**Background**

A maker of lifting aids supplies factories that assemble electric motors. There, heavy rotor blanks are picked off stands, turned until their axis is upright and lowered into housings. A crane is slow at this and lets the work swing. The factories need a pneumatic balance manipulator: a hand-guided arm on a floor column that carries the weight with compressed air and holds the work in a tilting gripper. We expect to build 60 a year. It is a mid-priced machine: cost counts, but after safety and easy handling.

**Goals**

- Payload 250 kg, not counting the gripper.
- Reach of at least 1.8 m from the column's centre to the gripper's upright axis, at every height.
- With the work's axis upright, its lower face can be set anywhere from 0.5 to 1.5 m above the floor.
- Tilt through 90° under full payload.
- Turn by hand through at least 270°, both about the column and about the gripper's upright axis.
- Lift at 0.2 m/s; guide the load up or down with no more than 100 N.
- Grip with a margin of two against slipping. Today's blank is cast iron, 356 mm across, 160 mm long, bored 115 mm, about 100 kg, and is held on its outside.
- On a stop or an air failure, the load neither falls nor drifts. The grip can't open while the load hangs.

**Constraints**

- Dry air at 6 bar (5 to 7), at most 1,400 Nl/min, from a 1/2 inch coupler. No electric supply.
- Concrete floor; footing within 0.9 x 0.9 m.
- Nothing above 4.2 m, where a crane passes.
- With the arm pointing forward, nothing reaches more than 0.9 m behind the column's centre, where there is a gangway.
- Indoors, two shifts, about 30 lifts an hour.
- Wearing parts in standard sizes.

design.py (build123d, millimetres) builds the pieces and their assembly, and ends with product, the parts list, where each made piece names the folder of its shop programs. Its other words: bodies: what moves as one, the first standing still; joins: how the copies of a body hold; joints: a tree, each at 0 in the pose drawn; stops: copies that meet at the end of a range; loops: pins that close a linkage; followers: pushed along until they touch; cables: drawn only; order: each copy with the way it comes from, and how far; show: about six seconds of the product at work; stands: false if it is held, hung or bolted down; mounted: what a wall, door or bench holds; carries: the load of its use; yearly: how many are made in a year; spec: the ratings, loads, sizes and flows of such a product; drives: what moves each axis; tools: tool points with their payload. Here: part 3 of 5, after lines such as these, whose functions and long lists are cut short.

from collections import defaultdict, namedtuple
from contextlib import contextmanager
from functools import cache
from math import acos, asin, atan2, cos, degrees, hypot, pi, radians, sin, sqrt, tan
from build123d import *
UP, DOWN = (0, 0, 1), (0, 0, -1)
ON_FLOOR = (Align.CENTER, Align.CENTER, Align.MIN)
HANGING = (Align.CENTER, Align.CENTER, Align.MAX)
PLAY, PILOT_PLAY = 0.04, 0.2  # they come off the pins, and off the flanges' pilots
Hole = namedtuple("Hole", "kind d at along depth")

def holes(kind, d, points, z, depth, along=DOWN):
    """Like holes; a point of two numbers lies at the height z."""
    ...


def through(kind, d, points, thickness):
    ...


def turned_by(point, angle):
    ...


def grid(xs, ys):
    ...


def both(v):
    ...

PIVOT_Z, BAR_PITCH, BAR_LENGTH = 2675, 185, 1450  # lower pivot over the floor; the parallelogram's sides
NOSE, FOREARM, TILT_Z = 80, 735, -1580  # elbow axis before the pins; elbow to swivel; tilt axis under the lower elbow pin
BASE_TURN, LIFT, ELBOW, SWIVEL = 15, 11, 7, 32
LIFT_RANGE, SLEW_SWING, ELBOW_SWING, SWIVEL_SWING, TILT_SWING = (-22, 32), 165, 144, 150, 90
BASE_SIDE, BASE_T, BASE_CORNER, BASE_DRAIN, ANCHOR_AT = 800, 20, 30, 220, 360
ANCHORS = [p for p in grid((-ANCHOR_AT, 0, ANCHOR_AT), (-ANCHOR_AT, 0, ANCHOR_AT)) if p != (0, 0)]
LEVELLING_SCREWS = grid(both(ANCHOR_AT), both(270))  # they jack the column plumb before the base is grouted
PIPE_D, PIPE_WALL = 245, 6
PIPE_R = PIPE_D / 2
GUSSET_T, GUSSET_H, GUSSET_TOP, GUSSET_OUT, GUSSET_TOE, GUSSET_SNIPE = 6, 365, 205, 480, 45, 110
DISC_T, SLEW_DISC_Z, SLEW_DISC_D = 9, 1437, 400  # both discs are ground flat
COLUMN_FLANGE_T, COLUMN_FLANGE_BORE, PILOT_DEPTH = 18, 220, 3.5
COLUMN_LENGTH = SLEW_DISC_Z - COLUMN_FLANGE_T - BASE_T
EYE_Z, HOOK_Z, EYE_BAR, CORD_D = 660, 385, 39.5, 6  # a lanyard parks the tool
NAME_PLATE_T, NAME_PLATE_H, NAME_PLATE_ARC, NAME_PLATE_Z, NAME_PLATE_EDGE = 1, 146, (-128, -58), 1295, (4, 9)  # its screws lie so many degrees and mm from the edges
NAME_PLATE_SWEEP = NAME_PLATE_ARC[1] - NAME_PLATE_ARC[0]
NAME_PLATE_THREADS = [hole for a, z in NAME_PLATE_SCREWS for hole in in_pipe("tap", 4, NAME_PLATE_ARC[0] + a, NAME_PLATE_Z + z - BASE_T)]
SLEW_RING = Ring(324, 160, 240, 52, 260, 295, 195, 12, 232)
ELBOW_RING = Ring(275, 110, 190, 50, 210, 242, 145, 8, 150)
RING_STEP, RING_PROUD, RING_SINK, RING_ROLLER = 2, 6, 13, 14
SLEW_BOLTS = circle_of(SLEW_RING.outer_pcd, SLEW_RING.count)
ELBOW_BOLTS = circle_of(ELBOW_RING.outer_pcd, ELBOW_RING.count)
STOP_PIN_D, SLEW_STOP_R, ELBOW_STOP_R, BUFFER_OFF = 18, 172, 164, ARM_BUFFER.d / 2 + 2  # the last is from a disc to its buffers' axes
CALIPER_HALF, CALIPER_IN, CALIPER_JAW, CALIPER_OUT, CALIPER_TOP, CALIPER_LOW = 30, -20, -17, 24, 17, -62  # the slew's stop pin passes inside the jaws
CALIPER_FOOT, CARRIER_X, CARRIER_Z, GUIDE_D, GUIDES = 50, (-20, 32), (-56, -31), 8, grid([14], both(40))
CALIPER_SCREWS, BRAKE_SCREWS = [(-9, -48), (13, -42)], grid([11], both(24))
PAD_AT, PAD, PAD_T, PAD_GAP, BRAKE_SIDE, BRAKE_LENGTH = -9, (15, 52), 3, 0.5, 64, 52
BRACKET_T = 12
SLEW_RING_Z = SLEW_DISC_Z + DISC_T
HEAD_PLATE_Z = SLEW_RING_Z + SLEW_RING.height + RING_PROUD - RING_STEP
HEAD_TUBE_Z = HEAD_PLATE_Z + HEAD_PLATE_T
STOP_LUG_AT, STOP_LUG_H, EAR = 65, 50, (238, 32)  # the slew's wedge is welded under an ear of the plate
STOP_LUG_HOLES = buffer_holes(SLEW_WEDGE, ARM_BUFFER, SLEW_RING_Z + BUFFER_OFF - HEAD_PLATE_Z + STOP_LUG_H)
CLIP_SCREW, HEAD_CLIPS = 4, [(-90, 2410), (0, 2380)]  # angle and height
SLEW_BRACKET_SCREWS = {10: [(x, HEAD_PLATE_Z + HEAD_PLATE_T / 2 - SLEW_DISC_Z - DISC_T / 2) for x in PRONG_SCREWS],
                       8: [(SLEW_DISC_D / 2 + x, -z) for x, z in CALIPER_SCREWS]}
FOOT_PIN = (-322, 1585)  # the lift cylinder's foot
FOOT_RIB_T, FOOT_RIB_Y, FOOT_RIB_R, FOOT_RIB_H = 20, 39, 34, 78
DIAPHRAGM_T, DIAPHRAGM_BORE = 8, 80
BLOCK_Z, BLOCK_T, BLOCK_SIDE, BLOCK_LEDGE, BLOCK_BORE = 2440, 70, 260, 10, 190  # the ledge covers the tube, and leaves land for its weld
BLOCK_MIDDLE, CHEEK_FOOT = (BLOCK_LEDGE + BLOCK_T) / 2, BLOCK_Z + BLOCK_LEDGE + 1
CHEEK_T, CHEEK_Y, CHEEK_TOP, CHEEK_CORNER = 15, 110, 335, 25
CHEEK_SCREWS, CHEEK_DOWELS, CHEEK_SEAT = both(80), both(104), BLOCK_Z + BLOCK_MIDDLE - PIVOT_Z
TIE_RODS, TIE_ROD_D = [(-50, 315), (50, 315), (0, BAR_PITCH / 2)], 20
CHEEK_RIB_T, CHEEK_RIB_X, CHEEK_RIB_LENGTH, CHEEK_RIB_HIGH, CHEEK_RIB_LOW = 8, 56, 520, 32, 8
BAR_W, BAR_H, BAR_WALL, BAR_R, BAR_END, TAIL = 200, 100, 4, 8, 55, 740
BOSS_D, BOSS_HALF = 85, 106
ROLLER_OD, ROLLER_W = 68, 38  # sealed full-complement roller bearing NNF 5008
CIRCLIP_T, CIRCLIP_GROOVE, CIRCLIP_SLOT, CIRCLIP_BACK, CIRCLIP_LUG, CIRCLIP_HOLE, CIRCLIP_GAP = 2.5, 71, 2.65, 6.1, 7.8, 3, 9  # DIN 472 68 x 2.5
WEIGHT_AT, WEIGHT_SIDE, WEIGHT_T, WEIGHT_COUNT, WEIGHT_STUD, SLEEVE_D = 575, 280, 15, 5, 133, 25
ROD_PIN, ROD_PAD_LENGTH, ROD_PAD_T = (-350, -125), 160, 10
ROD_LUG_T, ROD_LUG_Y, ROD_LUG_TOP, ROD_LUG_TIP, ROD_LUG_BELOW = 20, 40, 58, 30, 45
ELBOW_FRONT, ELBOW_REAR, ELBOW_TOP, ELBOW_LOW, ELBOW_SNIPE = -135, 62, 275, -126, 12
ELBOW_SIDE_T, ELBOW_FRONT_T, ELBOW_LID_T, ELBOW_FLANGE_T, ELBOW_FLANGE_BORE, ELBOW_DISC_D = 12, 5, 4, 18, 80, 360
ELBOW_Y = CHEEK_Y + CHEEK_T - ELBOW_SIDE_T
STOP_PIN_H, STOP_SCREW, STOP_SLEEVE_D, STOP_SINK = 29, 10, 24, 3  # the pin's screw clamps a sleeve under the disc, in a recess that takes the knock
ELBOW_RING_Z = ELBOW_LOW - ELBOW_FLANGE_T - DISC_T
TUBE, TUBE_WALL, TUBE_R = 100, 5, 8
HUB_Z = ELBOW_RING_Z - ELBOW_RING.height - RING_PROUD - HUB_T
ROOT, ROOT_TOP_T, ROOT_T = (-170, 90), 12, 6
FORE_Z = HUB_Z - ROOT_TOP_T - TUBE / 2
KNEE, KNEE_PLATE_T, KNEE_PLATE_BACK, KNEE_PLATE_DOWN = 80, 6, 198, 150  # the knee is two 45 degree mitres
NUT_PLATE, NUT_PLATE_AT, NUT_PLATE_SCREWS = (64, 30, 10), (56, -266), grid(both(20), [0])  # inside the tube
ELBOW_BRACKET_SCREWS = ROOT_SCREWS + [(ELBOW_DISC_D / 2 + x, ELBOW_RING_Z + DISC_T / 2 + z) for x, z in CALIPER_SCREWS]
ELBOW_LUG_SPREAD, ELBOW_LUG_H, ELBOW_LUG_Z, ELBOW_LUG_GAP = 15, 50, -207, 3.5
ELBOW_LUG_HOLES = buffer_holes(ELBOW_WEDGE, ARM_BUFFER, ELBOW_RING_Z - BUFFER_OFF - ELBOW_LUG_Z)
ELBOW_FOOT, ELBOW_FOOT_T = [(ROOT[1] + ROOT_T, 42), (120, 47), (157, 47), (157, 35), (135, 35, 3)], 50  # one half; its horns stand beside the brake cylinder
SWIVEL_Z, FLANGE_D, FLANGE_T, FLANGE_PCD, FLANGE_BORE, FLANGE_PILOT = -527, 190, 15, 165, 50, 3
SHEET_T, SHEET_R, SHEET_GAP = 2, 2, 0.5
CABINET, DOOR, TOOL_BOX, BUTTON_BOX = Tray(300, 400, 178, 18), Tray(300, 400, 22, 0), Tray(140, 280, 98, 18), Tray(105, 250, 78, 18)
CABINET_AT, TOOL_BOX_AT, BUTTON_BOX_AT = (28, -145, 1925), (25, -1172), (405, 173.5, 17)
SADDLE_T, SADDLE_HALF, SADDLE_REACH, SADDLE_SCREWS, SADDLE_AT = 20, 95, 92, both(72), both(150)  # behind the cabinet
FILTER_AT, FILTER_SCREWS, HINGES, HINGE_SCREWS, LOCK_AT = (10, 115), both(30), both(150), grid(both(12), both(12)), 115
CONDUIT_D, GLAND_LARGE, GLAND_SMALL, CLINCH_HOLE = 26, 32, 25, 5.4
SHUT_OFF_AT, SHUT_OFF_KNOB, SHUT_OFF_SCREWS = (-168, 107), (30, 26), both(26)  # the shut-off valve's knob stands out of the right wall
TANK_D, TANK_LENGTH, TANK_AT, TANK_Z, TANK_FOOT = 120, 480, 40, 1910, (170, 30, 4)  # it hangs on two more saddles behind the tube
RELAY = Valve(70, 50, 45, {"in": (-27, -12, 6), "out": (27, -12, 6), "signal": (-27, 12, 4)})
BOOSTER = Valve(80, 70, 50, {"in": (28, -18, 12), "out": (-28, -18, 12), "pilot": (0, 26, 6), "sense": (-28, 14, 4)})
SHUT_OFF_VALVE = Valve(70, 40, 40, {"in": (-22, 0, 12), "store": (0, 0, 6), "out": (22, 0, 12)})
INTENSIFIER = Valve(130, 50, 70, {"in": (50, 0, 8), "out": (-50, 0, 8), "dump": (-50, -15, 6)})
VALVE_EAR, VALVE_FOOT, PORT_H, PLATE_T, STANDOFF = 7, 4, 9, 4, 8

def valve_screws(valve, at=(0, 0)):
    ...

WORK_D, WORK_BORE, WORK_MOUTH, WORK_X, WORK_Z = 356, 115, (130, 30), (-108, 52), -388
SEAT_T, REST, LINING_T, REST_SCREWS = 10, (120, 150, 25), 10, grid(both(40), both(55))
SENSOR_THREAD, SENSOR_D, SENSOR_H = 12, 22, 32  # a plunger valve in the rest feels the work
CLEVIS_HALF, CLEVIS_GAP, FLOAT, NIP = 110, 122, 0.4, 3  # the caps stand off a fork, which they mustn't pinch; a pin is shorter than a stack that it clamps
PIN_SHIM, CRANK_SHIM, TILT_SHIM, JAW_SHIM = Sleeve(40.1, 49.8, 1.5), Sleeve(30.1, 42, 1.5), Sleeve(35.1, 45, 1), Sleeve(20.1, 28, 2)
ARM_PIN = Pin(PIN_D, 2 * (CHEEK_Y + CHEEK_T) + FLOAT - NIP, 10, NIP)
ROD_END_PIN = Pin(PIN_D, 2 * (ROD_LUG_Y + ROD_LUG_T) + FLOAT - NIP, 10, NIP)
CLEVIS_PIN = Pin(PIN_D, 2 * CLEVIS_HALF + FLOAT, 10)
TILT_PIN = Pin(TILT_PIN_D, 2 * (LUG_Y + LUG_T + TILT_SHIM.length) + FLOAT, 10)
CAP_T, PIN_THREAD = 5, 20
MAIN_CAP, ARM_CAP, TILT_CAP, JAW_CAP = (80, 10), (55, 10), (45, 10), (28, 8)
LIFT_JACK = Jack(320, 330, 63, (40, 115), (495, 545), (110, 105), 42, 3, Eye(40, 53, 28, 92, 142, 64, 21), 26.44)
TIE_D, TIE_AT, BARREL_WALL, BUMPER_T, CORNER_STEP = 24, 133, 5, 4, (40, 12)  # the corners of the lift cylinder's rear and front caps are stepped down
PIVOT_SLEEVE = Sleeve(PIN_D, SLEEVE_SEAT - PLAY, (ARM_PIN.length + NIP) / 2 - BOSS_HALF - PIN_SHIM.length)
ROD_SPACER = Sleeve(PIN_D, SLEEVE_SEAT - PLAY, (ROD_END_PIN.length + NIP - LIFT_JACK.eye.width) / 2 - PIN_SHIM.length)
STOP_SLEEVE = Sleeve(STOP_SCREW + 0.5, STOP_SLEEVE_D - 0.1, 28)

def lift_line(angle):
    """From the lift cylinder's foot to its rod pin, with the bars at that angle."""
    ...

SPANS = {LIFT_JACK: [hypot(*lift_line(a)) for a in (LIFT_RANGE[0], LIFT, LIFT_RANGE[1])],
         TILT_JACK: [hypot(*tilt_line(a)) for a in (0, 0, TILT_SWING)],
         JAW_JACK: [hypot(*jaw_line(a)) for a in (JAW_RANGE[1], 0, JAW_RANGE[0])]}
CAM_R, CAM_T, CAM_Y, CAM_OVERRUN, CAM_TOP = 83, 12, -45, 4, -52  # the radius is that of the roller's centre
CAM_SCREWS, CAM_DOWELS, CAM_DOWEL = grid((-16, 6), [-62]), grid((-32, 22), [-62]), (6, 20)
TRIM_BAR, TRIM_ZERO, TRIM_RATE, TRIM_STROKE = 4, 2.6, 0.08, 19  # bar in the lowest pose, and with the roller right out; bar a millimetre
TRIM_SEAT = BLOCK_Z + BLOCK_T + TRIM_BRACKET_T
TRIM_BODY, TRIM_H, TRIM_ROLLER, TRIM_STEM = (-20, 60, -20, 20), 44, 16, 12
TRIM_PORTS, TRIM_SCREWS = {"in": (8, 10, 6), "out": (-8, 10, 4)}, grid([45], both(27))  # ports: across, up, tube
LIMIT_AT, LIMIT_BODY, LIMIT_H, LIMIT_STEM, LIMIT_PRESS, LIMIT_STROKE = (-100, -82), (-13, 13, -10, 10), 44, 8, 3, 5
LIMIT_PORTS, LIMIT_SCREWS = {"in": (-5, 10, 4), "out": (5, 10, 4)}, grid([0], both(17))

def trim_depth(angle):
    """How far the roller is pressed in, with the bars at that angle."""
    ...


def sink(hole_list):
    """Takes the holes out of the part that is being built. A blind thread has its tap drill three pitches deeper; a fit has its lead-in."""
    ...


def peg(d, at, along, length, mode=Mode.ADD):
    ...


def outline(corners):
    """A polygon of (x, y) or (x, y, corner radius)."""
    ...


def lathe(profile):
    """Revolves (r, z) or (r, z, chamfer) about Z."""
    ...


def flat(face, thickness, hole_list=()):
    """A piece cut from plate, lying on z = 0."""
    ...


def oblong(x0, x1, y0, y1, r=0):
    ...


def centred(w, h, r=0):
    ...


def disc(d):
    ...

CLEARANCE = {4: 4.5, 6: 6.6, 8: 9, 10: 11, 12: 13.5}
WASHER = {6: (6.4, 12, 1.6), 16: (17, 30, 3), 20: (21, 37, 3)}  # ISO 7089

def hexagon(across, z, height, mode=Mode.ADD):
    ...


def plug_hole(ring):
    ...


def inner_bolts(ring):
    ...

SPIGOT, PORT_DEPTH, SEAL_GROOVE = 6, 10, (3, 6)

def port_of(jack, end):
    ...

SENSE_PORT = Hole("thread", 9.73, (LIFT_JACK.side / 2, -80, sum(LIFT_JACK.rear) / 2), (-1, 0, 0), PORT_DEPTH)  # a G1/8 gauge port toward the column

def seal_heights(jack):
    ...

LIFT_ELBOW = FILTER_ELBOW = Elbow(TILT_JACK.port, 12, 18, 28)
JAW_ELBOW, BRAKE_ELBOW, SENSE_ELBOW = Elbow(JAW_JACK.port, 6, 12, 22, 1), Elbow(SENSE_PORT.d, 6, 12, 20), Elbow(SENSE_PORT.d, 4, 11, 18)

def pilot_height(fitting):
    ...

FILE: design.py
def make_elbow_fitting(fitting):
    """The tube goes in from +x."""
    r, top = 0.45 * fitting.thread + 2, pilot_height(fitting) + (6 if fitting.pilot else -2)
    with BuildPart() as elbow:
        lathe([(0, -8), (fitting.thread / 2, -8, 0.6), (fitting.thread / 2, 0), (r, 0), (r, top, 2), (0, top)])
        hexagon(fitting.thread + 3, 0, 5)
        peg(fitting.tube + 5, (0, 0, fitting.high), (1, 0, 0), fitting.reach)
        peg(fitting.tube, (fitting.reach, 0, fitting.high), (-1, 0, 0), fitting.reach, Mode.SUBTRACT)
        peg(fitting.tube - 2, (0, 0, -8), UP, 8 + fitting.high, Mode.SUBTRACT)
        if fitting.pilot:
            peg(8, (0, 0, pilot_height(fitting)), (fitting.pilot, 0, 0), fitting.reach - 4)
            peg(4, (fitting.pilot * (fitting.reach - 4), 0, pilot_height(fitting)), (-fitting.pilot, 0, 0), 10, Mode.SUBTRACT)
            hexagon(0.6 * fitting.thread, top, 3)  # the needle's locknut and knob
            lathe([(0, top), (2.5, top), (2.5, top + 6), (0.35 * fitting.thread, top + 6), (0.35 * fitting.thread, top + 11, 1), (0, top + 11)])
        for side in fitting.screws:  # a check valve's bleed screw, and the tilt's inlet needle
            peg(7, (0, 0, pilot_height(fitting)), (0, side, 0), r + 3)
            peg(3, (0, side * (r + 3), pilot_height(fitting)), (0, -side, 0), 2, Mode.SUBTRACT)
    return elbow.part


BLOCKER, BLOCKER_NECK, BLOCKER_PILOT = (48, 34, 36), 10, (22, -34, 28)  # its body, the hexagon under it, and the mouth of its pilot port
BLOCKER_PORT = Hole("thread", LIFT_ELBOW.thread, (BLOCKER[0] / 2, 0, BLOCKER_NECK + BLOCKER[2] / 2), (-1, 0, 0), PORT_DEPTH)
SAFETY_PORT = Hole("thread", 13.16, (0, BLOCKER[1] / 2, BLOCKER_PORT.at[2]), (0, -1, 0), PORT_DEPTH)  # G1/4, on the cylinder's side of the seat
BLEED_D, BLEED_H, BLEED_STEM = 18, 7, (8, 6)


def make_blocking_valve():
    """It is screwed into the cylinder's port; its hose and its pilot come from +x."""
    middle = BLOCKER_PORT.at[2]
    with BuildPart() as valve:
        with Locations((0, 0, middle)):
            Box(*BLOCKER)
        chamfer(valve.edges().filter_by(Axis.X), 3)
        lathe([(0, -8), (LIFT_JACK.port / 2, -8, 0.6), (LIFT_JACK.port / 2, 0), (0, 0)])
        hexagon(30, 0, BLOCKER_NECK)
        peg(26, (0, 0, middle), (0, -1, 0), 44)  # pilot piston
        peg(8, BLOCKER_PILOT, (-1, 0, 0), BLOCKER_PILOT[0])
        sink([BLOCKER_PORT, BLOCKER_PORT._replace(d=12, depth=BLOCKER[0] / 2 + 6), Hole("drill", 12, (0, 0, -8), UP, middle + 8), Hole("drill", 4, BLOCKER_PILOT, (-1, 0, 0), 10)])
        sink([SAFETY_PORT, SAFETY_PORT._replace(d=8, depth=BLOCKER[1] / 2), Hole("drill", BLEED_STEM[0], (0, 0, BLOCKER_NECK + BLOCKER[2]), DOWN, BLEED_STEM[1])])
    return valve.part


def make_bleed_knob():
    with BuildPart() as knob:
        lathe([(0, -BLEED_STEM[1]), (BLEED_STEM[0] / 2, -BLEED_STEM[1]), (BLEED_STEM[0] / 2, 0), (BLEED_D / 2, 0), (BLEED_D / 2, BLEED_H, 1.5), (0, BLEED_H)])
    return knob.part


def make_safety_valve():
    r = SAFETY_PORT.d / 2
    with BuildPart() as valve:
        lathe([(4, -8), (r, -8, 0.6), (r, 0), (8, 0), (8, 16), (5, 30), (0, 30), (0, 4), (4, 4)])
        hexagon(17, 0, 7)
        peg(6, (-10, 0, 12), (1, 0, 0), 20, Mode.SUBTRACT)  # blow-off holes
    return valve.part


def make_silencer():
    with BuildPart() as silencer:
        lathe([(0, -8), (LIFT_JACK.port / 2, -8, 0.6), (LIFT_JACK.port / 2, 0), (15, 0), (15, 36, 5), (0, 36)])
        for k in range(4):
            peg(26 - 3 * (k % 2), (12 + 20 * k, 0, 22), (1, 0, 0), 20)
    return silencer.part


# ==== Bought: brakes
CARRIER_THREADS = [Hole("thread", 8, (x, s * CALIPER_FOOT, z), (0, -s, 0), 16) for x, z in CALIPER_SCREWS for s in both(1)]
CALIPER_THREADS = holes("thread", 6, BRAKE_SCREWS, CALIPER_LOW, 11, UP)
BRAKE_PORT = Hole("thread", BRAKE_ELBOW.thread, (PAD_AT + BRAKE_SIDE / 2, 0, CALIPER_LOW - BRAKE_LENGTH + 11), (-1, 0, 0), 9)
JAW_GAP, PUSH_ROD, PUSH_RODS, GUIDE_EAR = DISC_T / 2 + PAD_GAP + PAD_T, 10, grid([PAD_AT], both(14)), (-29, -14)


def make_caliper_carrier():
    """It is screwed between the brackets, and the body floats on its two pins."""
    with BuildPart() as carrier:
        with BuildSketch(Plane.XY.offset(CARRIER_Z[0])):
            add(oblong(*CARRIER_X, *both(CALIPER_FOOT), 3))
            add(oblong(CALIPER_IN, CALIPER_OUT + 0.5, *both(CALIPER_HALF + 0.5)), mode=Mode.SUBTRACT)
        extrude(amount=CARRIER_Z[1] - CARRIER_Z[0], dir=UP)
        for x, y in GUIDES:
            peg(GUIDE_D - PLAY, (x, y, CARRIER_Z[1]), UP, GUIDE_EAR[1] + 2 - CARRIER_Z[1])
        sink(CARRIER_THREADS)
    return carrier.part


def make_caliper_body():
    with BuildPart() as body:
        side = outline([(CALIPER_IN, CALIPER_LOW), (CALIPER_OUT, CALIPER_LOW), (CALIPER_OUT, 2), (6, CALIPER_TOP), (CALIPER_JAW, CALIPER_TOP), (CALIPER_JAW, JAW_GAP), (4, JAW_GAP),
                        (4, -JAW_GAP), (CALIPER_JAW, -JAW_GAP), (CALIPER_JAW, CARRIER_Z[1] - 1), (CALIPER_IN, CARRIER_Z[1] - 1)])
        extrude(Plane.XZ * side, amount=CALIPER_HALF, both=True)
        with BuildSketch(Plane.XY.offset(GUIDE_EAR[0])):
            SlotCenterPoint((GUIDES[1][0], 0), GUIDES[1], 2 * GUIDE_D + 2)
        extrude(amount=GUIDE_EAR[1] - GUIDE_EAR[0], dir=UP)
        sink(CALIPER_THREADS + holes("drill", PUSH_ROD, PUSH_RODS, -JAW_GAP, -CALIPER_LOW) + holes("drill", GUIDE_D, GUIDES, GUIDE_EAR[1], GUIDE_EAR[1] - GUIDE_EAR[0]))
    return body.part


def make_caliper_cylinder():
    # Its springs, its release piston and their wedge gear are left to the unit
    with BuildPart() as cylinder:
        with Locations((PAD_AT, 0, CALIPER_LOW)):
            Box(BRAKE_SIDE, BRAKE_SIDE, BRAKE_LENGTH, align=HANGING)
        chamfer(cylinder.edges().filter_by(Axis.Z), 5)
        sink([BRAKE_PORT, BRAKE_PORT._replace(d=5, depth=20)] + holes("drill", 6.6, BRAKE_SCREWS, CALIPER_LOW, BRAKE_LENGTH) + holes("drill", PUSH_ROD, PUSH_RODS, CALIPER_LOW, 12))
    return cylinder.part


def make_caliper_piston():
    """The pad that moves, on its two push rods; it is drawn released."""
    with BuildPart() as piston:
        extrude(Pos(PAD_AT, 0, -JAW_GAP) * centred(*PAD, 3), amount=PAD_T, dir=UP)
        for x, y in PUSH_RODS:
            peg(PUSH_ROD - 0.1, (x, y, -JAW_GAP), DOWN, 10 - JAW_GAP - CALIPER_LOW)
    return piston.part


def make_caliper_pad():
    return flat(Pos(PAD_AT, 0, JAW_GAP - PAD_T) * centred(*PAD, 3), PAD_T)


# ==== Bought: controls
def push_in_ports(valve):
    for x, y, tube in valve.ports.values():
        peg(tube + 4, (x, y, valve.d), UP, PORT_H)
    sink([Hole("drill", tube, (x, y, valve.d + PORT_H), DOWN, PORT_H + 8) for x, y, tube in valve.ports.values()])


def make_valve(valve):
    with BuildPart() as body:
        Box(valve.w, valve.h, valve.d, align=ON_FLOOR)
        fillet(body.edges().filter_by(Axis.X), 3)
        extrude(centred(valve.w + 2 * VALVE_EAR + 10, 14, 4), amount=VALVE_FOOT, dir=UP)
        sink(through("drill", 4.5, valve_screws(valve), VALVE_FOOT))
        push_in_ports(valve)
        if valve in (RELAY, INTENSIFIER):
            peg(30, (0, 0, valve.d), UP, 36)  # setting knob
            peg(40, (0, valve.h / 2, valve.d / 2 + 2), (0, 1, 0), 16)  # gauge
        if valve == BOOSTER:
            peg(34, (0, -4, valve.d), UP, 14)  # diaphragm dome
    return body.part


SHUT_OFF_THREADS = holes("thread", 4, grid(SHUT_OFF_SCREWS, [0]), 0, 10, UP)
SHUT_OFF_STEM = (8, 8, 6)  # the knob is pressed onto this square


def make_shut_off_valve():
    """It lies inside the wall, which is under z = 0."""
    with BuildPart() as body:
        Box(*SHUT_OFF_VALVE[:3], align=ON_FLOOR)
        fillet(body.edges().filter_by(Axis.Z), 3)
        push_in_ports(SHUT_OFF_VALVE)
        Box(*SHUT_OFF_STEM, align=HANGING)
        sink(SHUT_OFF_THREADS)
    return body.part


def make_shut_off_knob():
    d, high = SHUT_OFF_KNOB
    with BuildPart() as knob:
        Cylinder(d / 2, high / 3, align=HANGING)
        extrude(centred(d - 2, 8, 3), amount=high, dir=DOWN)
        Box(*SHUT_OFF_STEM, align=HANGING, mode=Mode.SUBTRACT)
        peg(7, (0, -d / 2, 8 - high), (0, 1, 0), d, Mode.SUBTRACT)  # for a padlock
    return knob.part


TANK_AXIS = TANK_FOOT[2] + TANK_D / 2
TANK_PORT = (-24, TANK_LENGTH / 2 + 12, TANK_AXIS)


def make_reservoir():
    """It lies along Y on two feet; its tube comes from -x."""
    with BuildPart() as tank:
        peg(TANK_D, (0, -TANK_LENGTH / 2, TANK_AXIS), (0, 1, 0), TANK_LENGTH)
        fillet(tank.edges().filter_by(GeomType.CIRCLE), 35)
        with Locations(*grid([0], SADDLE_AT)):
            Box(*TANK_FOOT, align=ON_FLOOR)
            Box(TANK_D / 2, TANK_FOOT[1], TANK_D / 6, align=ON_FLOOR)
        peg(24, (0, -TANK_LENGTH / 2 - 18, TANK_AXIS), (0, 1, 0), TANK_LENGTH + 42)  # drain cock below, elbow above
        peg(17, TANK_PORT, (1, 0, 0), -TANK_PORT[0])
        sink(through("drill", 9, grid(SADDLE_SCREWS, SADDLE_AT), TANK_FOOT[2]) + [Hole("drill", 12, TANK_PORT, (1, 0, 0), 20)])
    return tank.part


COLLAR_T, COLLAR_Z = 4, -8  # a plunger's collar runs in a room under its valve's top
TRIM_AXLE = PIVOT_Z - CAM_R - TRIM_SEAT  # with the roller right out
LIMIT_TIP = PIVOT_Z - LIMIT_AT[0] * tan(radians(LIFT_RANGE[0])) - (BAR_H + LIMIT_STEM) / 2 / cos(radians(LIFT_RANGE[0])) + LIMIT_PRESS - TRIM_SEAT


def plunger_valve(plan, high, stem, stroke, ports, feet):
    """It stands on z = 0 round its plunger; the ports face +x."""
    with BuildPart() as body:
        extrude(oblong(*plan, 3), amount=high, dir=UP)
        extrude(Pos(feet[1][0], 0) * centred(14, 2 * feet[1][1] + 10, 4), amount=VALVE_FOOT, dir=UP)
        peg(stem + 0.06, (0, 0, high), DOWN, -COLLAR_Z, Mode.SUBTRACT)
        peg(stem + 4.1, (0, 0, high + COLLAR_Z), DOWN, COLLAR_T + stroke, Mode.SUBTRACT)
        for y, z, tube in ports.values():
            peg(tube + 4, (plan[1], y, z), (1, 0, 0), PORT_H)
        sink(through("drill", 4.5, feet, VALVE_FOOT) + [Hole("drill", tube, (plan[1] + PORT_H, y, z), (-1, 0, 0), PORT_H + 4) for y, z, tube in ports.values()])
    return body.part


def plunger(high, stem, top):
    peg(stem + 4, (0, 0, high + COLLAR_Z), DOWN, COLLAR_T)
    peg(stem, (0, 0, high + COLLAR_Z), UP, top - high - COLLAR_Z)


def make_trim_regulator():
    return plunger_valve(TRIM_BODY, TRIM_H, TRIM_STEM, TRIM_STROKE, TRIM_PORTS, TRIM_SCREWS)


def make_trim_roller():
    # Stem and roller as one
    with BuildPart() as stem:
        plunger(TRIM_H, TRIM_STEM, TRIM_AXLE)
        peg(TRIM_ROLLER, (0, -4, TRIM_AXLE), (0, 1, 0), 8)
    return stem.part


def make_limit_valve():
    return plunger_valve(LIMIT_BODY, LIMIT_H, LIMIT_STEM, LIMIT_STROKE, LIMIT_PORTS, LIMIT_SCREWS)


def make_limit_plunger():
    with BuildPart() as stem:
        plunger(LIMIT_H, LIMIT_STEM, LIMIT_TIP)
        with Locations((0, 0, LIMIT_TIP)):
            Sphere(LIMIT_STEM / 2, arc_size1=0, align=ON_FLOOR)
    return stem.part


SENSOR_PORTS = both(5)


def make_work_sensor():
    # Its plunger stands out 4 when free, switches after 2 and has 3 to spare; it is drawn as the work presses it
    tip = -REST[2] - LINING_T
    with BuildPart() as valve:
        lathe([(0, tip), (3, tip, 1), (3, -REST[2] + 2), (SENSOR_THREAD / 2, -REST[2] + 2, 0.6), (SENSOR_THREAD / 2, 0), (SENSOR_D / 2, 0), (SENSOR_D / 2, SENSOR_H, 1), (0, SENSOR_H)])
        sink(holes("drill", 4, grid(SENSOR_PORTS, [0]), SENSOR_H, 10))
    return valve.part


FILTER_OUT, FILTER_SIDE = 38, 50  # x runs along its ports, y up, z out from the wall
FILTER_PORTS = [Hole("thread", FILTER_ELBOW.thread, (s * FILTER_SIDE / 2, 0, FILTER_OUT), (-s, 0, 0), PORT_DEPTH) for s in both(1)]


def make_filter_body():
    with BuildPart() as body:
        with Locations((0, 0, FILTER_OUT)):
            Box(FILTER_SIDE, FILTER_SIDE, FILTER_SIDE)
        chamfer(body.edges().filter_by(Axis.Y), 5)
        Box(30, 30, FILTER_OUT, align=ON_FLOOR)
        extrude(centred(2 * FILTER_SCREWS[1] + 14, 24, 4), amount=VALVE_FOOT, dir=UP)
        sink(through("drill", 4.5, grid(FILTER_SCREWS, [0]), VALVE_FOOT) + FILTER_PORTS)
    return body.part


def make_filter_knob():
    with BuildPart() as knob:
        peg(46, (0, FILTER_SIDE / 2, FILTER_OUT), (0, 1, 0), 14)
        peg(38, (0, FILTER_SIDE / 2, FILTER_OUT), (0, 1, 0), 62)
    return knob.part


def make_filter_bowl():
    with BuildPart() as bowl:
        peg(44, (0, -FILTER_SIDE / 2, FILTER_OUT), (0, -1, 0), 100)
        peg(16, (0, -FILTER_SIDE / 2, FILTER_OUT), (0, -1, 0), 122)
        peg(38, (0, -FILTER_SIDE / 2, FILTER_OUT), (0, -1, 0), 95, Mode.SUBTRACT)
        for angle in range(45, 360, 90):
            window = Plane(origin=(0, -FILTER_SIDE / 2 - 50, FILTER_OUT), x_dir=(0, 1, 0), z_dir=(cos(radians(angle)), 0, sin(radians(angle)))).offset(20)
            extrude(window * centred(70, 7, 3), amount=3, dir=window.z_dir, mode=Mode.SUBTRACT)  # sight slots in the guard
    return bowl.part


def make_filter_gauge():
    with BuildPart() as gauge:
        peg(32, (0, 0, FILTER_OUT + FILTER_SIDE / 2), UP, 10)
    return gauge.part


GLAND_H = 34


def make_gland(d):
    with BuildPart() as gland:
        lathe([(d / 2 - 2.5, -11), (d / 2, -11, 0.6), (d / 2, 0), (d / 2 + 3, 0), (d / 2 + 3, GLAND_H, 3), (d / 2 - 2.5, GLAND_H)])
        hexagon(d + 7, 0, 6)
        peg(d - 5, (0, 0, 0), UP, 6, Mode.SUBTRACT)
    return gland.part


CLIP_H = 23


def make_conduit_clip():
    """The conduit runs along X."""
    with BuildPart() as clip:
        Box(20, 30, CLIP_H, align=ON_FLOOR)
        peg(CONDUIT_D + 10, (-10, 0, CLIP_H), (1, 0, 0), 20)
        peg(CONDUIT_D + 1, (-10, 0, CLIP_H), (1, 0, 0), 20, Mode.SUBTRACT)
        with Locations((0, 0, 4)):
            Box(20, 13, 2 * CLIP_H, align=ON_FLOOR, mode=Mode.SUBTRACT)
        peg(CLEARANCE[CLIP_SCREW], (0, 0, 0), UP, 4, Mode.SUBTRACT)
    return clip.part


def make_coupler():
    with BuildPart() as coupler:
        lathe([(6, 0), (10, 0), (10, 22), (13.5, 22), (13.5, 58, 2), (6, 58)])
    return coupler.part


HINGE_HALF, HINGE_T, HINGE_AXIS, HINGE_KNUCKLE, HINGE_MIDDLE, DOOR_SWING, LOCK_SWING = 20, 2, 4, 7, 7, 105, 90  # the pin runs along X


def make_fixed_leaf():
    stop = [Vector(0, HINGE_AXIS) + Vector(*turned_by((-along, HINGE_T - HINGE_AXIS), -DOOR_SWING)) for along in (5, 9)]
    with BuildPart() as leaf:
        extrude(oblong(-HINGE_HALF, HINGE_HALF, HINGE_AXIS + 0.5, HINGE_HALF, 1), amount=HINGE_T, dir=UP)
        for s in both(1):
            end = Plane.YZ.offset(s * HINGE_HALF)
            extrude(end * oblong(0, 6, 0, HINGE_T), amount=HINGE_HALF - HINGE_MIDDLE - 0.1, dir=(-s, 0, 0))
            peg(HINGE_KNUCKLE, (s * HINGE_HALF, 0, HINGE_AXIS), (-s, 0, 0), HINGE_HALF - HINGE_MIDDLE - 0.1)
            extrude(end * outline([(1, 1), (7, 1), tuple(stop[1])[:2], tuple(stop[0])[:2]]), amount=3, dir=(-s, 0, 0))
        peg(3, (-HINGE_HALF, 0, HINGE_AXIS), (1, 0, 0), 2 * HINGE_HALF)
        sink(through("drill", 4.5, [p for p in HINGE_SCREWS if p[1] > 0], HINGE_T))
    return leaf.part


def make_door_leaf():
    with BuildPart() as leaf:
        extrude(oblong(-HINGE_HALF, HINGE_HALF, -HINGE_HALF, -HINGE_AXIS - 0.5, 1), amount=HINGE_T, dir=UP)
        extrude(oblong(-HINGE_MIDDLE, HINGE_MIDDLE, -6, 0), amount=HINGE_T, dir=UP)
        peg(HINGE_KNUCKLE, (-HINGE_MIDDLE, 0, HINGE_AXIS), (1, 0, 0), 2 * HINGE_MIDDLE)
        peg(3.1, (-HINGE_MIDDLE, 0, HINGE_AXIS), (1, 0, 0), 2 * HINGE_MIDDLE, Mode.SUBTRACT)
        sink(through("drill", 4.5, [p for p in HINGE_SCREWS if p[1] < 0], HINGE_T))
    return leaf.part


LOCK_LENGTH, LOCK_PLUG, LOCK_KEY, LOCK_SQUARE, TONGUE_T = DOOR.d + SHEET_T, 10, (7.5, 1.5), 6.5, 2.5
LOCK_THREAD = holes("thread", 4, [(0, 0)], -LOCK_LENGTH - TONGUE_T + 0.2, 10, UP)


def make_lock_barrel():
    with BuildPart() as barrel:
        lathe([(LOCK_PLUG / 2 + 0.03, -LOCK_LENGTH + 0.1), (9.5, -LOCK_LENGTH + 0.1), (9.5, 0), (14, 0), (14, 5, 2), (7.1, 5), (7.1, 2), (LOCK_PLUG / 2 + 0.03, 2)])
        quarter = oblong(-LOCK_KEY[1], 9, -LOCK_KEY[1], 9) & disc(2 * LOCK_KEY[0] + 1)
        extrude(Plane.XY.offset(-8) * quarter, amount=4, dir=UP, mode=Mode.SUBTRACT)
    return barrel.part


def make_lock_tongue():
    return flat(Pos(0, 0, -TONGUE_T) * (oblong(-9, 26, -9, 9, 4) - centred(LOCK_SQUARE + 0.1, LOCK_SQUARE + 0.1)), TONGUE_T)


def make_lock_plug():
    """Its key turns a quarter in the barrel."""
    with BuildPart() as plug:
        lathe([(0, -LOCK_LENGTH), (LOCK_PLUG / 2, -LOCK_LENGTH), (LOCK_PLUG / 2, 2), (7, 2), (7, 5), (0, 5)])
        extrude(Plane.XY.offset(-LOCK_LENGTH) * centred(LOCK_SQUARE, LOCK_SQUARE), amount=TONGUE_T - 0.2, dir=DOWN)
        extrude(Plane.XY.offset(-7.5) * oblong(0, LOCK_KEY[0], *both(LOCK_KEY[1])), amount=3, dir=UP)
        with Locations((0, 0, 5)):
            Box(2, 9, 5, mode=Mode.SUBTRACT)
        sink(LOCK_THREAD)
    return plug.part


def make_button_bezel():
    with BuildPart() as bezel:
        lathe([(8, -16), (11, -16, 0.6), (11, 0), (15, 0), (15, 9, 1.5), (11.5, 9), (11.5, 4), (0, 4), (0, -8), (8, -8)])
        Box(8, 8, 20, mode=Mode.SUBTRACT)
    return bezel.part


def make_button_cap(knob=False):
    with BuildPart() as cap:
        lathe([(0, 4), (11.5, 4), (11.5, 12, 1.5), (0, 12)])
        Box(8, 8, 20)
        peg(15, (0, 0, -8), DOWN, 4)
        if knob:
            extrude(Plane.XY.offset(12) * centred(8, 22, 3), amount=11, dir=UP)
    return cap.part


BUTTON_VALVE, BUTTON_PORTS = 34, {"in": -9, "on": 0, "signal": 9}


def make_button_valve():
    with BuildPart() as valve:
        Box(36, 30, BUTTON_VALVE, align=HANGING)
        peg(22, (0, 0, 0), DOWN, 16, Mode.SUBTRACT)
        sink(holes("drill", 4, grid(BUTTON_PORTS.values(), [0]), -BUTTON_VALVE, 8, UP))
    return valve.part


def make_workpiece():
    with BuildPart() as blank:
        lathe([(WORK_BORE / 2, WORK_MOUTH[1]), (WORK_MOUTH[0] / 2, WORK_MOUTH[1]), (WORK_MOUTH[0] / 2, 0, 2), (WORK_D / 2, 0, 6), (WORK_D / 2, WORK_X[1] - WORK_X[0], 6), (WORK_BORE / 2, WORK_X[1] - WORK_X[0], 2)])
    return blank.part


BUSHES = {"Foot bush": (40, 44, 20), "Tilt bush": (35, 39, 30), "Trunnion bush": (25, 28, 15), "Jaw bush": (20, 23, 15), "Foot pivot bush": (20, 23, 15)}


# ==== The links' frames
WORLD = Location()
BASE = Rot(0, 0, BASE_TURN)
ARM = Pos(0, 0, PIVOT_Z) * Rot(0, LIFT, 0)
UPPER = Pos(0, 0, BAR_PITCH) * ARM
HEAD = Pos((ARM * Pos(-BAR_LENGTH, 0, 0)).position)  # the elbow head
FORE = HEAD * Pos(-NOSE, 0, 0) * Rot(0, 0, ELBOW)
WRIST = FORE * Pos(-FOREARM, 0, 0)
POST = WRIST * Rot(0, 0, SWIVEL)
TONG = POST * Pos(0, 0, TILT_Z)
FLIP = Rot(180, 0, 0)
X, Y, Z = Vector(1, 0, 0), Vector(0, 1, 0), Vector(0, 0, 1)


def facing(origin, z_dir, x_dir=None):
    return Location(Plane(origin=origin, z_dir=z_dir, x_dir=x_dir) if x_dir else Plane(origin=origin, z_dir=z_dir))


def side_plates(frame, y, thickness, x=0, z=0):
    """Two upright plates, y from the middle on each side."""
    return [frame * facing((x, at, z), -Y, X) for at in (-y, y + thickness)]


def cross_plate(frame, x, z=0):
    return frame * facing((x, 0, z), X, Y)


def point(frame, *xyz):
    return (frame * Pos(*xyz)).position


def way(frame, direction=Z):
    return (point(frame, *direction) - frame.position).normalized()


def listed(vector):
    return [round(v, 6) for v in vector]


# ==== Every copy's place, body and joins, in the order of assembly
PLACES, BODIES, JOINS, ORDER, STOPS = defaultdict(list), defaultdict(list, column=[]), [], [], []
OPEN_STEPS = [ORDER]


def copy(piece, body, place):
    PLACES[piece].append(place)
    BODIES[body].append(f"{piece}-{len(PLACES[piece])}")
    return BODIES[body][-1]


def put(names, direction, travel):
    OPEN_STEPS[-1].append({"put": names, "from": listed(direction), "travel": travel})


def put_by(names, *moves):
    OPEN_STEPS[-1].append({"put": names, "path": [listed(move) for move in moves]})


def fit(piece, body, places, direction=Z, travel=60, join=None, to=()):
    """Puts each copy on from that direction of its own frame, and joins it to the copies in to."""
    names = []
    for place in places if isinstance(places, list) else [places]:
        names.append(copy(piece, body, place))
        put(names[-1:], way(place, direction), travel)
        JOINS.extend([names[-1], other, join] for other in to)
    return names


def weld(piece, body, places, to, direction=Z, travel=60):
    """MAG fillet welds."""
    return fit(piece, body, places, direction, travel, "weld", to)


SCREWS = {}  # cap screws are class 12.9, button screws 10.9; all go in with medium thread-locking compound


def screws(standard, d, length, body, frame, points, z=0):
    """Screws whose heads bear at the height z of the frame; those of a large flange go in one by one."""
    piece = f"{'Cap' if standard == 'ISO4762' else 'Button'} screw M{d}x{length}"
    SCREWS[piece] = {"bought": f"{standard} M{d}x{length}", "finish": "blackened steel" if d == 16 else "zinc steel"}
    names = [copy(piece, body, frame * Pos(*p, z)) for p in points]
    for step in [[name] for name in names] if d >= 10 else [names]:
        put(step, way(frame), length + 2)
    return names


def cap_screws(*sizes):
    return screws("ISO4762", *sizes)


def button_screws(*sizes):
    return screws("ISO7380", *sizes)


@contextmanager
def group(name, direction, travel, path=None):
    """What is put inside is built aside, and then comes on as one."""
    OPEN_STEPS.append([])
    yield
    ORDER.append({"group": name, "steps": OPEN_STEPS.pop()})
    if path:
        put_by(["@" + name], *path)
    else:
        put(["@" + name], direction, travel)


def pinned(piece, pin, caps, cap, body, frame, *rings):
    """A pin along the frame's Z. Each end takes the rings (piece, sizes), from the inside outward, then a cap and a screw."""
    fit(piece, body, frame, Z, pin.length + 5)
    for end in (frame, frame * FLIP):
        seat = (pin.length + pin.nip) / 2
        for k, name in enumerate([ring for ring, _ in rings] + [caps]):
            depth = sum(sizes.length for _, sizes in rings[k:])
            put_by([copy(name, body, end * Pos(0, 0, seat - depth))], way(end) * (depth + 10), *[way(end, X) * 200] * (pin == TILT_PIN))
        button_screws(cap[1], 20, body, end, [(0, 0)], seat + CAP_T)


def along_y(frame, x=0, z=0):
    return frame * facing((x, 0, z), -Y, X)


def two_ends(frame, z):
    return [frame * Pos(0, 0, z), frame * FLIP * Pos(0, 0, z)]


def press_bushes(piece, body, places, into):
    for place, seat in zip(places, into):
        fit(piece, body, place, Z, 45, "press", [seat])


def clips(body, places):
    for place in places:
        fit("Conduit clip", body, place, Z, 20)
        button_screws(CLIP_SCREW, 8, body, place, [(0, 0)], 4)


def clinch_nuts(body, box, sheet, tray_sizes, hole_list):
    """Pressed in from inside the box."""
    for hole in hole_list:
        if hole.d == CLINCH_HOLE:
            place = box * facing(Vector(hole.at) + Vector(hole.along) * SHEET_T, hole.along)
            nut = copy("Clinch nut", body, place)
            put_by([nut], way(place) * 3, way(box, X) * (-25 if hole.at[0] > 0 else 25), way(box) * tray_sizes.d)
            JOINS.append([nut, sheet[0], "press"])


def slip_in(piece, body, places, direction, travel):
    """Shims and washers that go into their gaps from the side, before the pin."""
    for place in places:
        put([copy(piece, body, place)], direction, travel)


def blank(body, place, unit):
    fit("Blanking plug", body, place, Z, 12, "press", unit)  # pushed in, and gripped by the port's collet


def glands(body, box, tray_sizes, side, points, sizes):
    places = [box * facing((x, side * tray_sizes.h / 2, z), side * Y, X) for x, z in points]
    for place, d, (x, _) in zip(places, sizes, points):
        fit(f"Conduit gland M{d}", body, place, Z, 14)
        past_lip = [way(box, X) * -x / 2] * (abs(x) + d > tray_sizes.w / 2 - 10)
        put_by([copy(f"Gland nut M{d}", body, place * FLIP * Pos(0, 0, SHEET_T))], way(place, -Z) * 20, *past_lip, way(box) * tray_sizes.d)
    return places


def valves(body, plate, table):
    places = {}
    for job, (piece, valve, at) in table.items():
        places[job] = plate * Pos(*at, PLATE_T)
        fit(piece, body, places[job], Z, 20)
        cap_screws(4, 8, body, places[job], valve_screws(valve), VALVE_FOOT)
    return places

def rod_end(name, jack, frame, label, pin_body, direction=Z, travel=100):
    eye = frame * Pos(0, 0, SPANS[jack][1])
    put([copy(f"{label} rod eye", f"{name} rod", eye), copy(f"{label} rod ball", pin_body, eye)], way(frame, direction), travel)


def air_cylinder(name, jack, frame, label):
    """A cylinder with its jam nut; its case and its rod are two bodies."""
    case, rod, out = f"{name} case", f"{name} rod", frame * Pos(0, 0, SPANS[jack][1] - SPANS[jack][0])
    nose = jack.front[1] + jack.boss[1]
    parts = [copy(f"{label} cylinder {part}", case, frame) for part in ("barrel", "rear cap", "front cap", "clevis" if jack == LIFT_JACK else "trunnion")]
    parts += [copy(f"{label} rod seal", case, frame * Pos(0, 0, nose - 11)), copy(f"{label} piston rod", rod, out)]
    ends = parts[1:3]
    parts += [copy(f"{label} piston seal", rod, out * Pos(0, 0, z)) for z in seal_heights(jack)]
    if jack == LIFT_JACK:
        ends = [copy("Lift bumper", case, frame * Pos(0, 0, z)) for z in (jack.rear[1] + SPIGOT, jack.front[0] - SPIGOT - BUMPER_T)]
        JOINS.extend([bumper, cap, "glue"] for bumper, cap in zip(ends, parts[1:3]))
        parts += ends + [copy("Lift tie rod", case, frame * Pos(*p)) for p in grid(both(TIE_AT), both(TIE_AT))]
        parts += [copy("Lift end seal", case, frame * Pos(0, 0, z)) for z in (jack.rear[1] + 1.7, jack.front[0] - 4.3)] + [copy("Lift rod bush", case, frame * Pos(0, 0, nose - 100))]
    put(parts, way(frame), 20)
    fit(f"{label} jam nut", rod, frame * Pos(0, 0, SPANS[jack][1] - jack.eye.reach - jack.eye.nut), Z, 2 * jack.thread)
    STOPS.extend({"joint": f"{name} stroke", "at": round(span - SPANS[jack][1], 2), "between": [parts[5], end]} for span, end in zip(SPANS[jack][::2], ends))
    return [parts[0], parts[5]]


def port(frame, hole, outlet):
    return frame * facing(hole.at, -Vector(hole.along), outlet)


def caliper(name, body, frame, brake_disc):
    """Gives carrier, body, cylinder, pad and piston."""
    floating = name + " caliper"
    parts = [copy(f"Caliper {part}", on, frame) for part, on in (("carrier", body), ("body", floating), ("cylinder", floating), ("pad", floating), ("piston", name + " pad"))]
    with group(name, way(frame, X), 80):
        put(parts, way(frame, X), 80)
        cap_screws(6, 60, floating, frame * FLIP, BRAKE_SCREWS, BRAKE_LENGTH - CALIPER_LOW)
    JOINS.append([parts[3], parts[1], "glue"])
    STOPS.extend({"joint": joint, "at": at, "between": pair} for joint, at, pair in (
        (name, 0, [parts[4], parts[1]]), (name, 2 * PAD_GAP, [parts[4], brake_disc]), (name + " float", -PAD_GAP, [parts[3], brake_disc]), (name + " float", PAD_GAP, [parts[4], brake_disc])))
    return parts


# ---- Column
with group("column", Z, 100):
    column = fit("Column", "column", BASE * Pos(0, 0, BASE_T))
    weld("Head diaphragm", "column", BASE * Pos(0, 0, BASE_T + GUSSET_H - DIAPHRAGM_T / 2), column, -Z, 400)
    base_plate = weld("Base plate", "column", BASE, column, -Z)
    weld("Gusset", "column", [BASE * Rot(0, 0, a) * facing((0, GUSSET_T / 2, BASE_T), -Y, X) for a in range(45, 360, 90)], base_plate + column, X)
    weld("Column flange", "column", BASE * Pos(0, 0, BASE_T + COLUMN_LENGTH) * Rot(0, 0, 180), column)
fit("Levelling screw", "column", [BASE * Pos(*p, BASE_T) for p in LEVELLING_SCREWS], Z, 25)
anchors = fit("Anchor stud", "column", [BASE * Pos(*p) for p in ANCHORS])
fit("Washer M20", "column", [BASE * Pos(*p, BASE_T) for p in ANCHORS])
fit("Nut M20", "column", [BASE * Pos(*p, BASE_T + WASHER[20][2]) for p in ANCHORS])
eyes = fit("Eye bolt", "column", BASE * facing((-PIPE_R, 0, EYE_Z), -X, Z), Z, 20) + fit("Snap hook", "column", BASE * Pos(-PIPE_R - EYE_BAR, 0, HOOK_Z), -X)
put_by([copy("Nut M10", "column", BASE * facing((PIPE_WALL + 0.4 - PIPE_R, 0, EYE_Z), X, Z))], way(BASE, X) * 60, Z * 800)
lanyard = copy("Lanyard", "column", BASE * Pos(-PIPE_R - EYE_BAR, 0, EYE_Z))
ORDER.append({"put": [lanyard], "in_place": "tied"})
JOINS.extend([lanyard, eye, "tie"] for eye in eyes)
fit("Name plate", "column", BASE * Rot(0, 0, NAME_PLATE_ARC[0]) * facing((PIPE_R + NAME_PLATE_T, 0, NAME_PLATE_Z), -X, Y), (sin(radians(NAME_PLATE_SWEEP / 2)), 0, -cos(radians(NAME_PLATE_SWEEP / 2))))
for hole in NAME_PLATE_THREADS:
    button_screws(4, 8, "column", port(BASE * Pos(0, 0, BASE_T), hole, Z), [(0, 0)], NAME_PLATE_T)
COUPLER = facing((-60, 900, 13.5), (0.3, 1, 0))
fit("Supply coupler", "column", COUPLER, Z)
with group("slew disc", Z, 60):
    slew_disc = fit("Slew brake disc", "column", BASE * Pos(0, 0, SLEW_DISC_Z))
    slew_stop = fit("Slew stop pin", "column", BASE * Pos(-SLEW_STOP_R, 0, SLEW_DISC_Z - COLUMN_FLANGE_T), Z, 30, "press", slew_disc)

# ---- Turning head and slew
SLEW = Pos(0, 0, SLEW_RING_Z)
SLEW_CALIPER = Pos(SLEW_DISC_D / 2, 0, SLEW_DISC_Z + DISC_T / 2) * FLIP
STOP_LUG = Rot(0, 0, STOP_LUG_AT) * Pos(0, 0, HEAD_PLATE_Z - STOP_LUG_H)
with group("turning head", Z, 100):
    head_tube = fit("Head tube", "head", Pos(0, 0, HEAD_TUBE_Z))
    weld("Head diaphragm", "head", Pos(0, 0, HEAD_TUBE_Z + FOOT_RIB_H - DIAPHRAGM_T / 2), head_tube, -Z, 100)
    head_plate = weld("Head plate", "head", Pos(0, 0, HEAD_TUBE_Z) * FLIP, head_tube)
    foot_ribs = weld("Foot rib", "head", side_plates(WORLD, FOOT_RIB_Y, FOOT_RIB_T, 0, HEAD_TUBE_Z), head_plate + head_tube, -X)
    weld("Stop lug", "head", STOP_LUG, head_plate, -Z)
    head_block = weld("Head block", "head", Pos(0, 0, BLOCK_Z), head_tube)
    weld("Trim bracket", "head", Pos(0, 0, BLOCK_Z + BLOCK_T), head_block)
    weld("Cabinet saddle", "head", [Rot(0, 0, turn) * Pos(0, 0, middle + z - SADDLE_T / 2) for turn, middle in ((0, CABINET_AT[2]), (TANK_AT + 90, TANK_Z)) for z in SADDLE_AT], head_tube, -Y)
    slew_buffers = fit("Stop buffer", "head", [port(STOP_LUG, hole, Z) for hole in STOP_LUG_HOLES], Z, 15)
    press_bushes("Foot bush", "head", two_ends(along_y(WORLD, *FOOT_PIN), FOOT_RIB_Y), foot_ribs)
    put([copy("Slew ring outer", "column", BASE * SLEW), copy("Slew ring inner", "head", SLEW)], -Z, 30)
    cap_screws(12, 60, "head", SLEW * FLIP, inner_bolts(SLEW_RING), -RING_STEP - RING_SINK)
cap_screws(12, 50, "column", BASE * Pos(0, 0, BASE_T + COLUMN_LENGTH) * FLIP, SLEW_BOLTS, 0)
fit("Ring plug", "column", port(BASE * SLEW, plug_hole(SLEW_RING), Z), Z, 14)
slew_brake = caliper("slew brake", "head", SLEW_CALIPER, slew_disc[0])
for bracket, out in zip(side_plates(WORLD, CALIPER_FOOT, BRACKET_T, 0, SLEW_DISC_Z + DISC_T / 2), both(1)[::-1]):
    fit("Slew brake bracket", "head", bracket, out * Z, 20)
    for screw_d, screw_points in SLEW_BRACKET_SCREWS.items():
        cap_screws(screw_d, 25, "head", bracket if out > 0 else bracket * FLIP, [(x, out * z) for x, z in screw_points], BRACKET_T * (out > 0))
SLEW_BRAKE_PORT = port(SLEW_CALIPER, BRAKE_PORT, -Z)
fit("Brake elbow", "slew brake caliper", SLEW_BRAKE_PORT, Z, 10)
TRIM, LIMIT = Pos(0, CAM_Y, TRIM_SEAT), Pos(*LIMIT_AT, TRIM_SEAT)
trim = [copy("Trim regulator", "head", TRIM), copy("Trim roller", "trim roller", TRIM * Pos(0, 0, -trim_depth(LIFT)))]
limit = [copy("Limit valve", "head", LIMIT), copy("Limit plunger", "limit plunger", LIMIT)]
for unit, place, feet in ((trim, TRIM, TRIM_SCREWS), (limit, LIMIT, LIMIT_SCREWS)):
    put(unit, Z, 20)
    cap_screws(4, 8, "head", place, feet, VALVE_FOOT)
CHEEKS = [Rot(0, 0, a) * facing((0, -CHEEK_Y, PIVOT_Z), -Y, X) for a in (0, 180)]
for k, cheek_place in enumerate(CHEEKS):
    fit("Cheek dowel", "head", [cheek_place * Pos(x, CHEEK_SEAT, -21) for x in CHEEK_DOWELS], Z, 25, "press", head_block)
    with group(f"cheek {k + 1}", way(cheek_place), 30):
        cheek = fit("Cheek", "head", cheek_place)
        weld("Cheek rib", "head", [cheek_place * facing((x - CHEEK_RIB_T / 2, CHEEK_FOOT + 4 - PIVOT_Z, CHEEK_T), X, Y) for x in both(CHEEK_RIB_X)], cheek, Y)
    cap_screws(16, 40, "head", cheek_place, grid(CHEEK_SCREWS, [CHEEK_SEAT]), CHEEK_T)


# ---- Parallelogram
def bar_weldment(piece, body, frame, tail, doubled=False):
    """The doublers go on first; one bead in their bevel then joins boss, wall and doubler."""
    tube = fit(piece, body, frame)
    weld("Bar cap", body, [cross_plate(frame, tail), frame * facing((-BAR_LENGTH - BAR_END, 0, 0), -X, Y)], tube)
    doublers = weld("Bar doubler", body, two_ends(along_y(frame), BAR_W / 2) * doubled, tube, Z, 20)
    return tube, [weld("Pivot boss", body, along_y(frame, x), walls, Z, 220)[0] for x, walls in ((0, tube + doublers), (-BAR_LENGTH, tube))]


def bar_bearings(body, frame, bosses):
    for x, boss, holder in zip((0, -BAR_LENGTH), bosses, ("head", "elbow head")):
        for k, place in enumerate(two_ends(along_y(frame, x), BOSS_HALF - ROLLER_W)):
            fit("Bore circlip", body, place * Pos(0, 0, -CIRCLIP_T), Z, 45)
            rings = [copy("Pivot bearing outer", body, place), copy("Pivot bearing inner", holder, place)]
            put(rings, way(place), 45)
            JOINS.append([rings[0], boss, "press"])
            if k == 0:
                fit("Bearing spacer", holder, along_y(frame, x) * Pos(0, 0, ROLLER_W - BOSS_HALF), -Z, 180)


def bar_pivot(body, frame, x, caps="Pin cap", cap=ARM_CAP):
    pinned("Arm pin", ARM_PIN, caps, cap, body, along_y(frame, x), ("Pin shim", PIN_SHIM), ("Pivot sleeve", PIVOT_SLEEVE))


def tie_rods(points):
    for x, z in points:
        fit("Cheek tie rod", "head", along_y(WORLD, x, PIVOT_Z + z), Y, 300)
        for cheek_face in CHEEKS:
            cap_screws(8, 30, "head", cheek_face, [(x if cheek_face is CHEEKS[0] else -x, z)], CHEEK_T)


with group("lower bar", Z, 520):
    lower_bar, lower_bosses = bar_weldment("Lower bar", "lower bar", ARM, TAIL, doubled=True)
    weld("Crush sleeve", "lower bar", [along_y(ARM, WEIGHT_AT + x) * Pos(0, 0, -BAR_W / 2) for x in both(WEIGHT_STUD)], lower_bar, Z, 210)
    rod_pad = weld("Rod pad", "lower bar", ARM * Pos(ROD_PIN[0], 0, -BAR_H / 2 - ROD_PAD_T), lower_bar, -Z)
    weld("Rod lug", "lower bar", side_plates(ARM, ROD_LUG_Y, ROD_LUG_T, *ROD_PIN), rod_pad, -Y)
    CAM = ARM * facing((0, CAM_Y + CAM_T / 2, 0), -Y, X)
    cam_seat = weld("Cam seat", "lower bar", CAM * Pos(0, 0, CAM_T), lower_bar, -Y)
    fit("Cam dowel", "lower bar", [CAM * Pos(*p, CAM_T - CAM_DOWEL[1] / 2) for p in CAM_DOWELS], -Z, 15, "press", cam_seat)
    balance_cam = fit("Balance cam", "lower bar", CAM, -Z, 15)
    cap_screws(6, 25, "lower bar", CAM * FLIP, [(x, -z) for x, z in CAM_SCREWS], 0)
    bar_bearings("lower bar", ARM, lower_bosses)
bar_pivot("head", ARM, 0, "Main pin cap", MAIN_CAP)
tie_rods(TIE_RODS[2:])
with group("upper bar", Z, 300):
    _, upper_bosses = bar_weldment("Upper bar", "upper bar", UPPER, BAR_END)
    bar_bearings("upper bar", UPPER, upper_bosses)
bar_pivot("head", UPPER, 0)
tie_rods(TIE_RODS[:2])

# ---- Lift cylinder
LIFT_AXIS = Pos(FOOT_PIN[0], 0, FOOT_PIN[1]) * Rot(0, degrees(atan2(*lift_line(LIFT))), 0)
LIFT_PORT, LIFT_VENT = port(LIFT_AXIS, port_of(LIFT_JACK, LIFT_JACK.rear), Z), port(LIFT_AXIS, port_of(LIFT_JACK, LIFT_JACK.front), -Z)
LIFT_INLET, LIFT_SENSE = port(LIFT_PORT, BLOCKER_PORT, -Y), port(LIFT_AXIS, SENSE_PORT, -Y)
with group("lift cylinder", -X, 300):
    lift_cylinder = air_cylinder("lift", LIFT_JACK, LIFT_AXIS, "Lift")
    rod_end("lift", LIFT_JACK, LIFT_AXIS, "Lift", "lower bar")
    put([copy("Blocking valve", "lift case", LIFT_PORT), copy("Bleed knob", "lift case", LIFT_PORT * Pos(0, 0, BLOCKER_NECK + BLOCKER[2]))], way(LIFT_PORT), 10)
    fit("Safety valve", "lift case", port(LIFT_PORT, SAFETY_PORT, X), Z, 10)
    fit("Sense elbow", "lift case", LIFT_SENSE, Z, 10)
    fit("Lift elbow", "lift case", LIFT_INLET, Z, 10)
    fit("Lift silencer", "lift case", LIFT_VENT, Z, 10)
slip_in("Pin shim", "lift case", two_ends(along_y(LIFT_AXIS), CLEVIS_GAP / 2 - PIN_SHIM.length), -X, 200)
pinned("Clevis pin", CLEVIS_PIN, "Pin cap", ARM_CAP, "lift case", along_y(LIFT_AXIS))
pinned("Rod end pin", ROD_END_PIN, "Pin cap", ARM_CAP, "lower bar", along_y(ARM, *ROD_PIN), ("Pin shim", PIN_SHIM), ("Rod spacer", ROD_SPACER))
WEIGHTS = along_y(ARM, WEIGHT_AT)
fit("Weight stud", "lower bar", [WEIGHTS * Pos(x, 0, 225) for x in both(WEIGHT_STUD)], Z, 340)
for stack in two_ends(WEIGHTS, BAR_W / 2):
    fit("Tail weight", "lower bar", [stack * Pos(0, 0, k * WEIGHT_T) for k in range(WEIGHT_COUNT)], Z, 130)
    fit("Washer M16", "lower bar", [stack * Pos(x, 0, WEIGHT_COUNT * WEIGHT_T) for x in both(WEIGHT_STUD)])
    fit("Nylon nut", "lower bar", [stack * Pos(x, 0, WEIGHT_COUNT * WEIGHT_T + WASHER[16][2]) for x in both(WEIGHT_STUD)])

# ---- Elbow head, forearm and tool swivel
with group("elbow head", way(ARM, -X), 250):
    elbow_flange = fit("Elbow flange", "elbow head", HEAD * Pos(-NOSE, 0, ELBOW_LOW) * FLIP)
    elbow_sides = weld("Elbow side", "elbow head", side_plates(HEAD, ELBOW_Y, ELBOW_SIDE_T), elbow_flange, Y)
    elbow_front = weld("Elbow front", "elbow head", cross_plate(HEAD, ELBOW_FRONT), elbow_flange + elbow_sides, -Z)
    weld("Elbow lid", "elbow head", HEAD * Pos(0, 0, ELBOW_TOP - ELBOW_LID_T), elbow_sides + elbow_front)
for bar_frame in (ARM, UPPER):
    bar_pivot("elbow head", bar_frame, -BAR_LENGTH)
ELBOW_SEAT = HEAD * Pos(-NOSE, 0, ELBOW_RING_Z)
ELBOW_STOP = ELBOW_SEAT * Pos(-ELBOW_STOP_R, 0, STOP_SINK) * FLIP
FORE_AXIS, ELBOW_LUG = FORE * Pos(0, 0, FORE_Z), FORE * Pos(0, 0, ELBOW_LUG_Z)
with group("forearm", -Z, 60):
    fore_tube = fit("Forearm tube", "forearm", FORE_AXIS)
    knee_tube = weld("Knee tube", "forearm", FORE_AXIS * Pos(KNEE - FOREARM, 0, 0) * Rot(0, -45, 0), fore_tube, -X)
    drop_tube = weld("Drop tube", "forearm", FORE_AXIS * Pos(-FOREARM, 0, -KNEE) * Rot(0, -90, 0), knee_tube, -X)
    for plate_place, out in zip(side_plates(FORE_AXIS, TUBE / 2, KNEE_PLATE_T, -FOREARM), both(1)[::-1]):
        weld("Knee plate", "forearm", plate_place, fore_tube + knee_tube + drop_tube, out * Z)
    weld("Forearm flange", "forearm", WRIST * Pos(0, 0, SWIVEL_Z + FLANGE_T) * FLIP, drop_tube)
    root_top = weld("Root top", "forearm", FORE_AXIS * Pos(0, 0, TUBE / 2), fore_tube)
    root_bottom = weld("Root bottom", "forearm", FORE_AXIS * Pos(0, 0, -TUBE / 2 - ROOT_T), fore_tube, -Z)
    weld("Nut plate", "forearm", side_plates(FORE, TUBE / 2 - TUBE_WALL - NUT_PLATE[2], NUT_PLATE[2], *NUT_PLATE_AT), fore_tube, X, 90)
    root_end = weld("Root end", "forearm", cross_plate(FORE_AXIS, ROOT[1]), root_top + root_bottom + fore_tube)
    stop_foot = weld("Elbow stop foot", "forearm", ELBOW_LUG * Pos(0, 0, -ELBOW_FOOT_T), root_end, X)
    weld("Elbow stop lug", "forearm", ELBOW_LUG, stop_foot)
    weld("Forearm hub", "forearm", FORE * Pos(0, 0, HUB_Z), root_top)
    elbow_buffers = fit("Stop buffer", "forearm", [port(ELBOW_LUG, hole, Z) for hole in ELBOW_LUG_HOLES], Z, 15)
    put([copy("Elbow ring outer", "elbow head", ELBOW_SEAT * FLIP), copy("Elbow ring inner", "forearm", FORE * Pos(0, 0, ELBOW_RING_Z) * FLIP)], Z, 30)
    cap_screws(12, 60, "forearm", FORE, inner_bolts(ELBOW_RING), ELBOW_RING_Z - RING_STEP - RING_SINK)
    with group("elbow disc", Z, 60):
        elbow_disc = fit("Elbow brake disc", "elbow head", ELBOW_SEAT * Pos(0, 0, DISC_T) * FLIP)
        fit("Stop pin", "elbow head", ELBOW_SEAT * Pos(-ELBOW_STOP_R, 0, DISC_T))
        elbow_stop = fit("Stop sleeve", "elbow head", ELBOW_STOP, Z, 10)
        cap_screws(STOP_SCREW, 50, "elbow head", ELBOW_STOP, [(0, 0)], STOP_SLEEVE.length)
cap_screws(12, 60, "elbow head", ELBOW_SEAT * FLIP, ELBOW_BOLTS, ELBOW_RING.height - RING_SINK)
fit("Ring plug", "elbow head", port(ELBOW_SEAT * FLIP, plug_hole(ELBOW_RING), Z), Z, 14)
ELBOW_CALIPER = FORE * Pos(ELBOW_DISC_D / 2, 0, ELBOW_RING_Z + DISC_T / 2)
elbow_brake = caliper("elbow brake", "forearm", ELBOW_CALIPER, elbow_disc[0])
for bracket, out in zip(side_plates(FORE, CALIPER_FOOT, BRACKET_T), both(1)[::-1]):
    outside = bracket * Pos(0, 0, BRACKET_T) if out > 0 else bracket * FLIP
    fit("Elbow brake bracket", "forearm", bracket, out * Z, 40)
    cap_screws(8, 25, "forearm", outside, [(x, out * z) for x, z in ELBOW_BRACKET_SCREWS], 0)
ELBOW_BRAKE_PORT = port(ELBOW_CALIPER, BRAKE_PORT, -Z)
fit("Brake elbow", "elbow brake caliper", ELBOW_BRAKE_PORT, Z, 10)
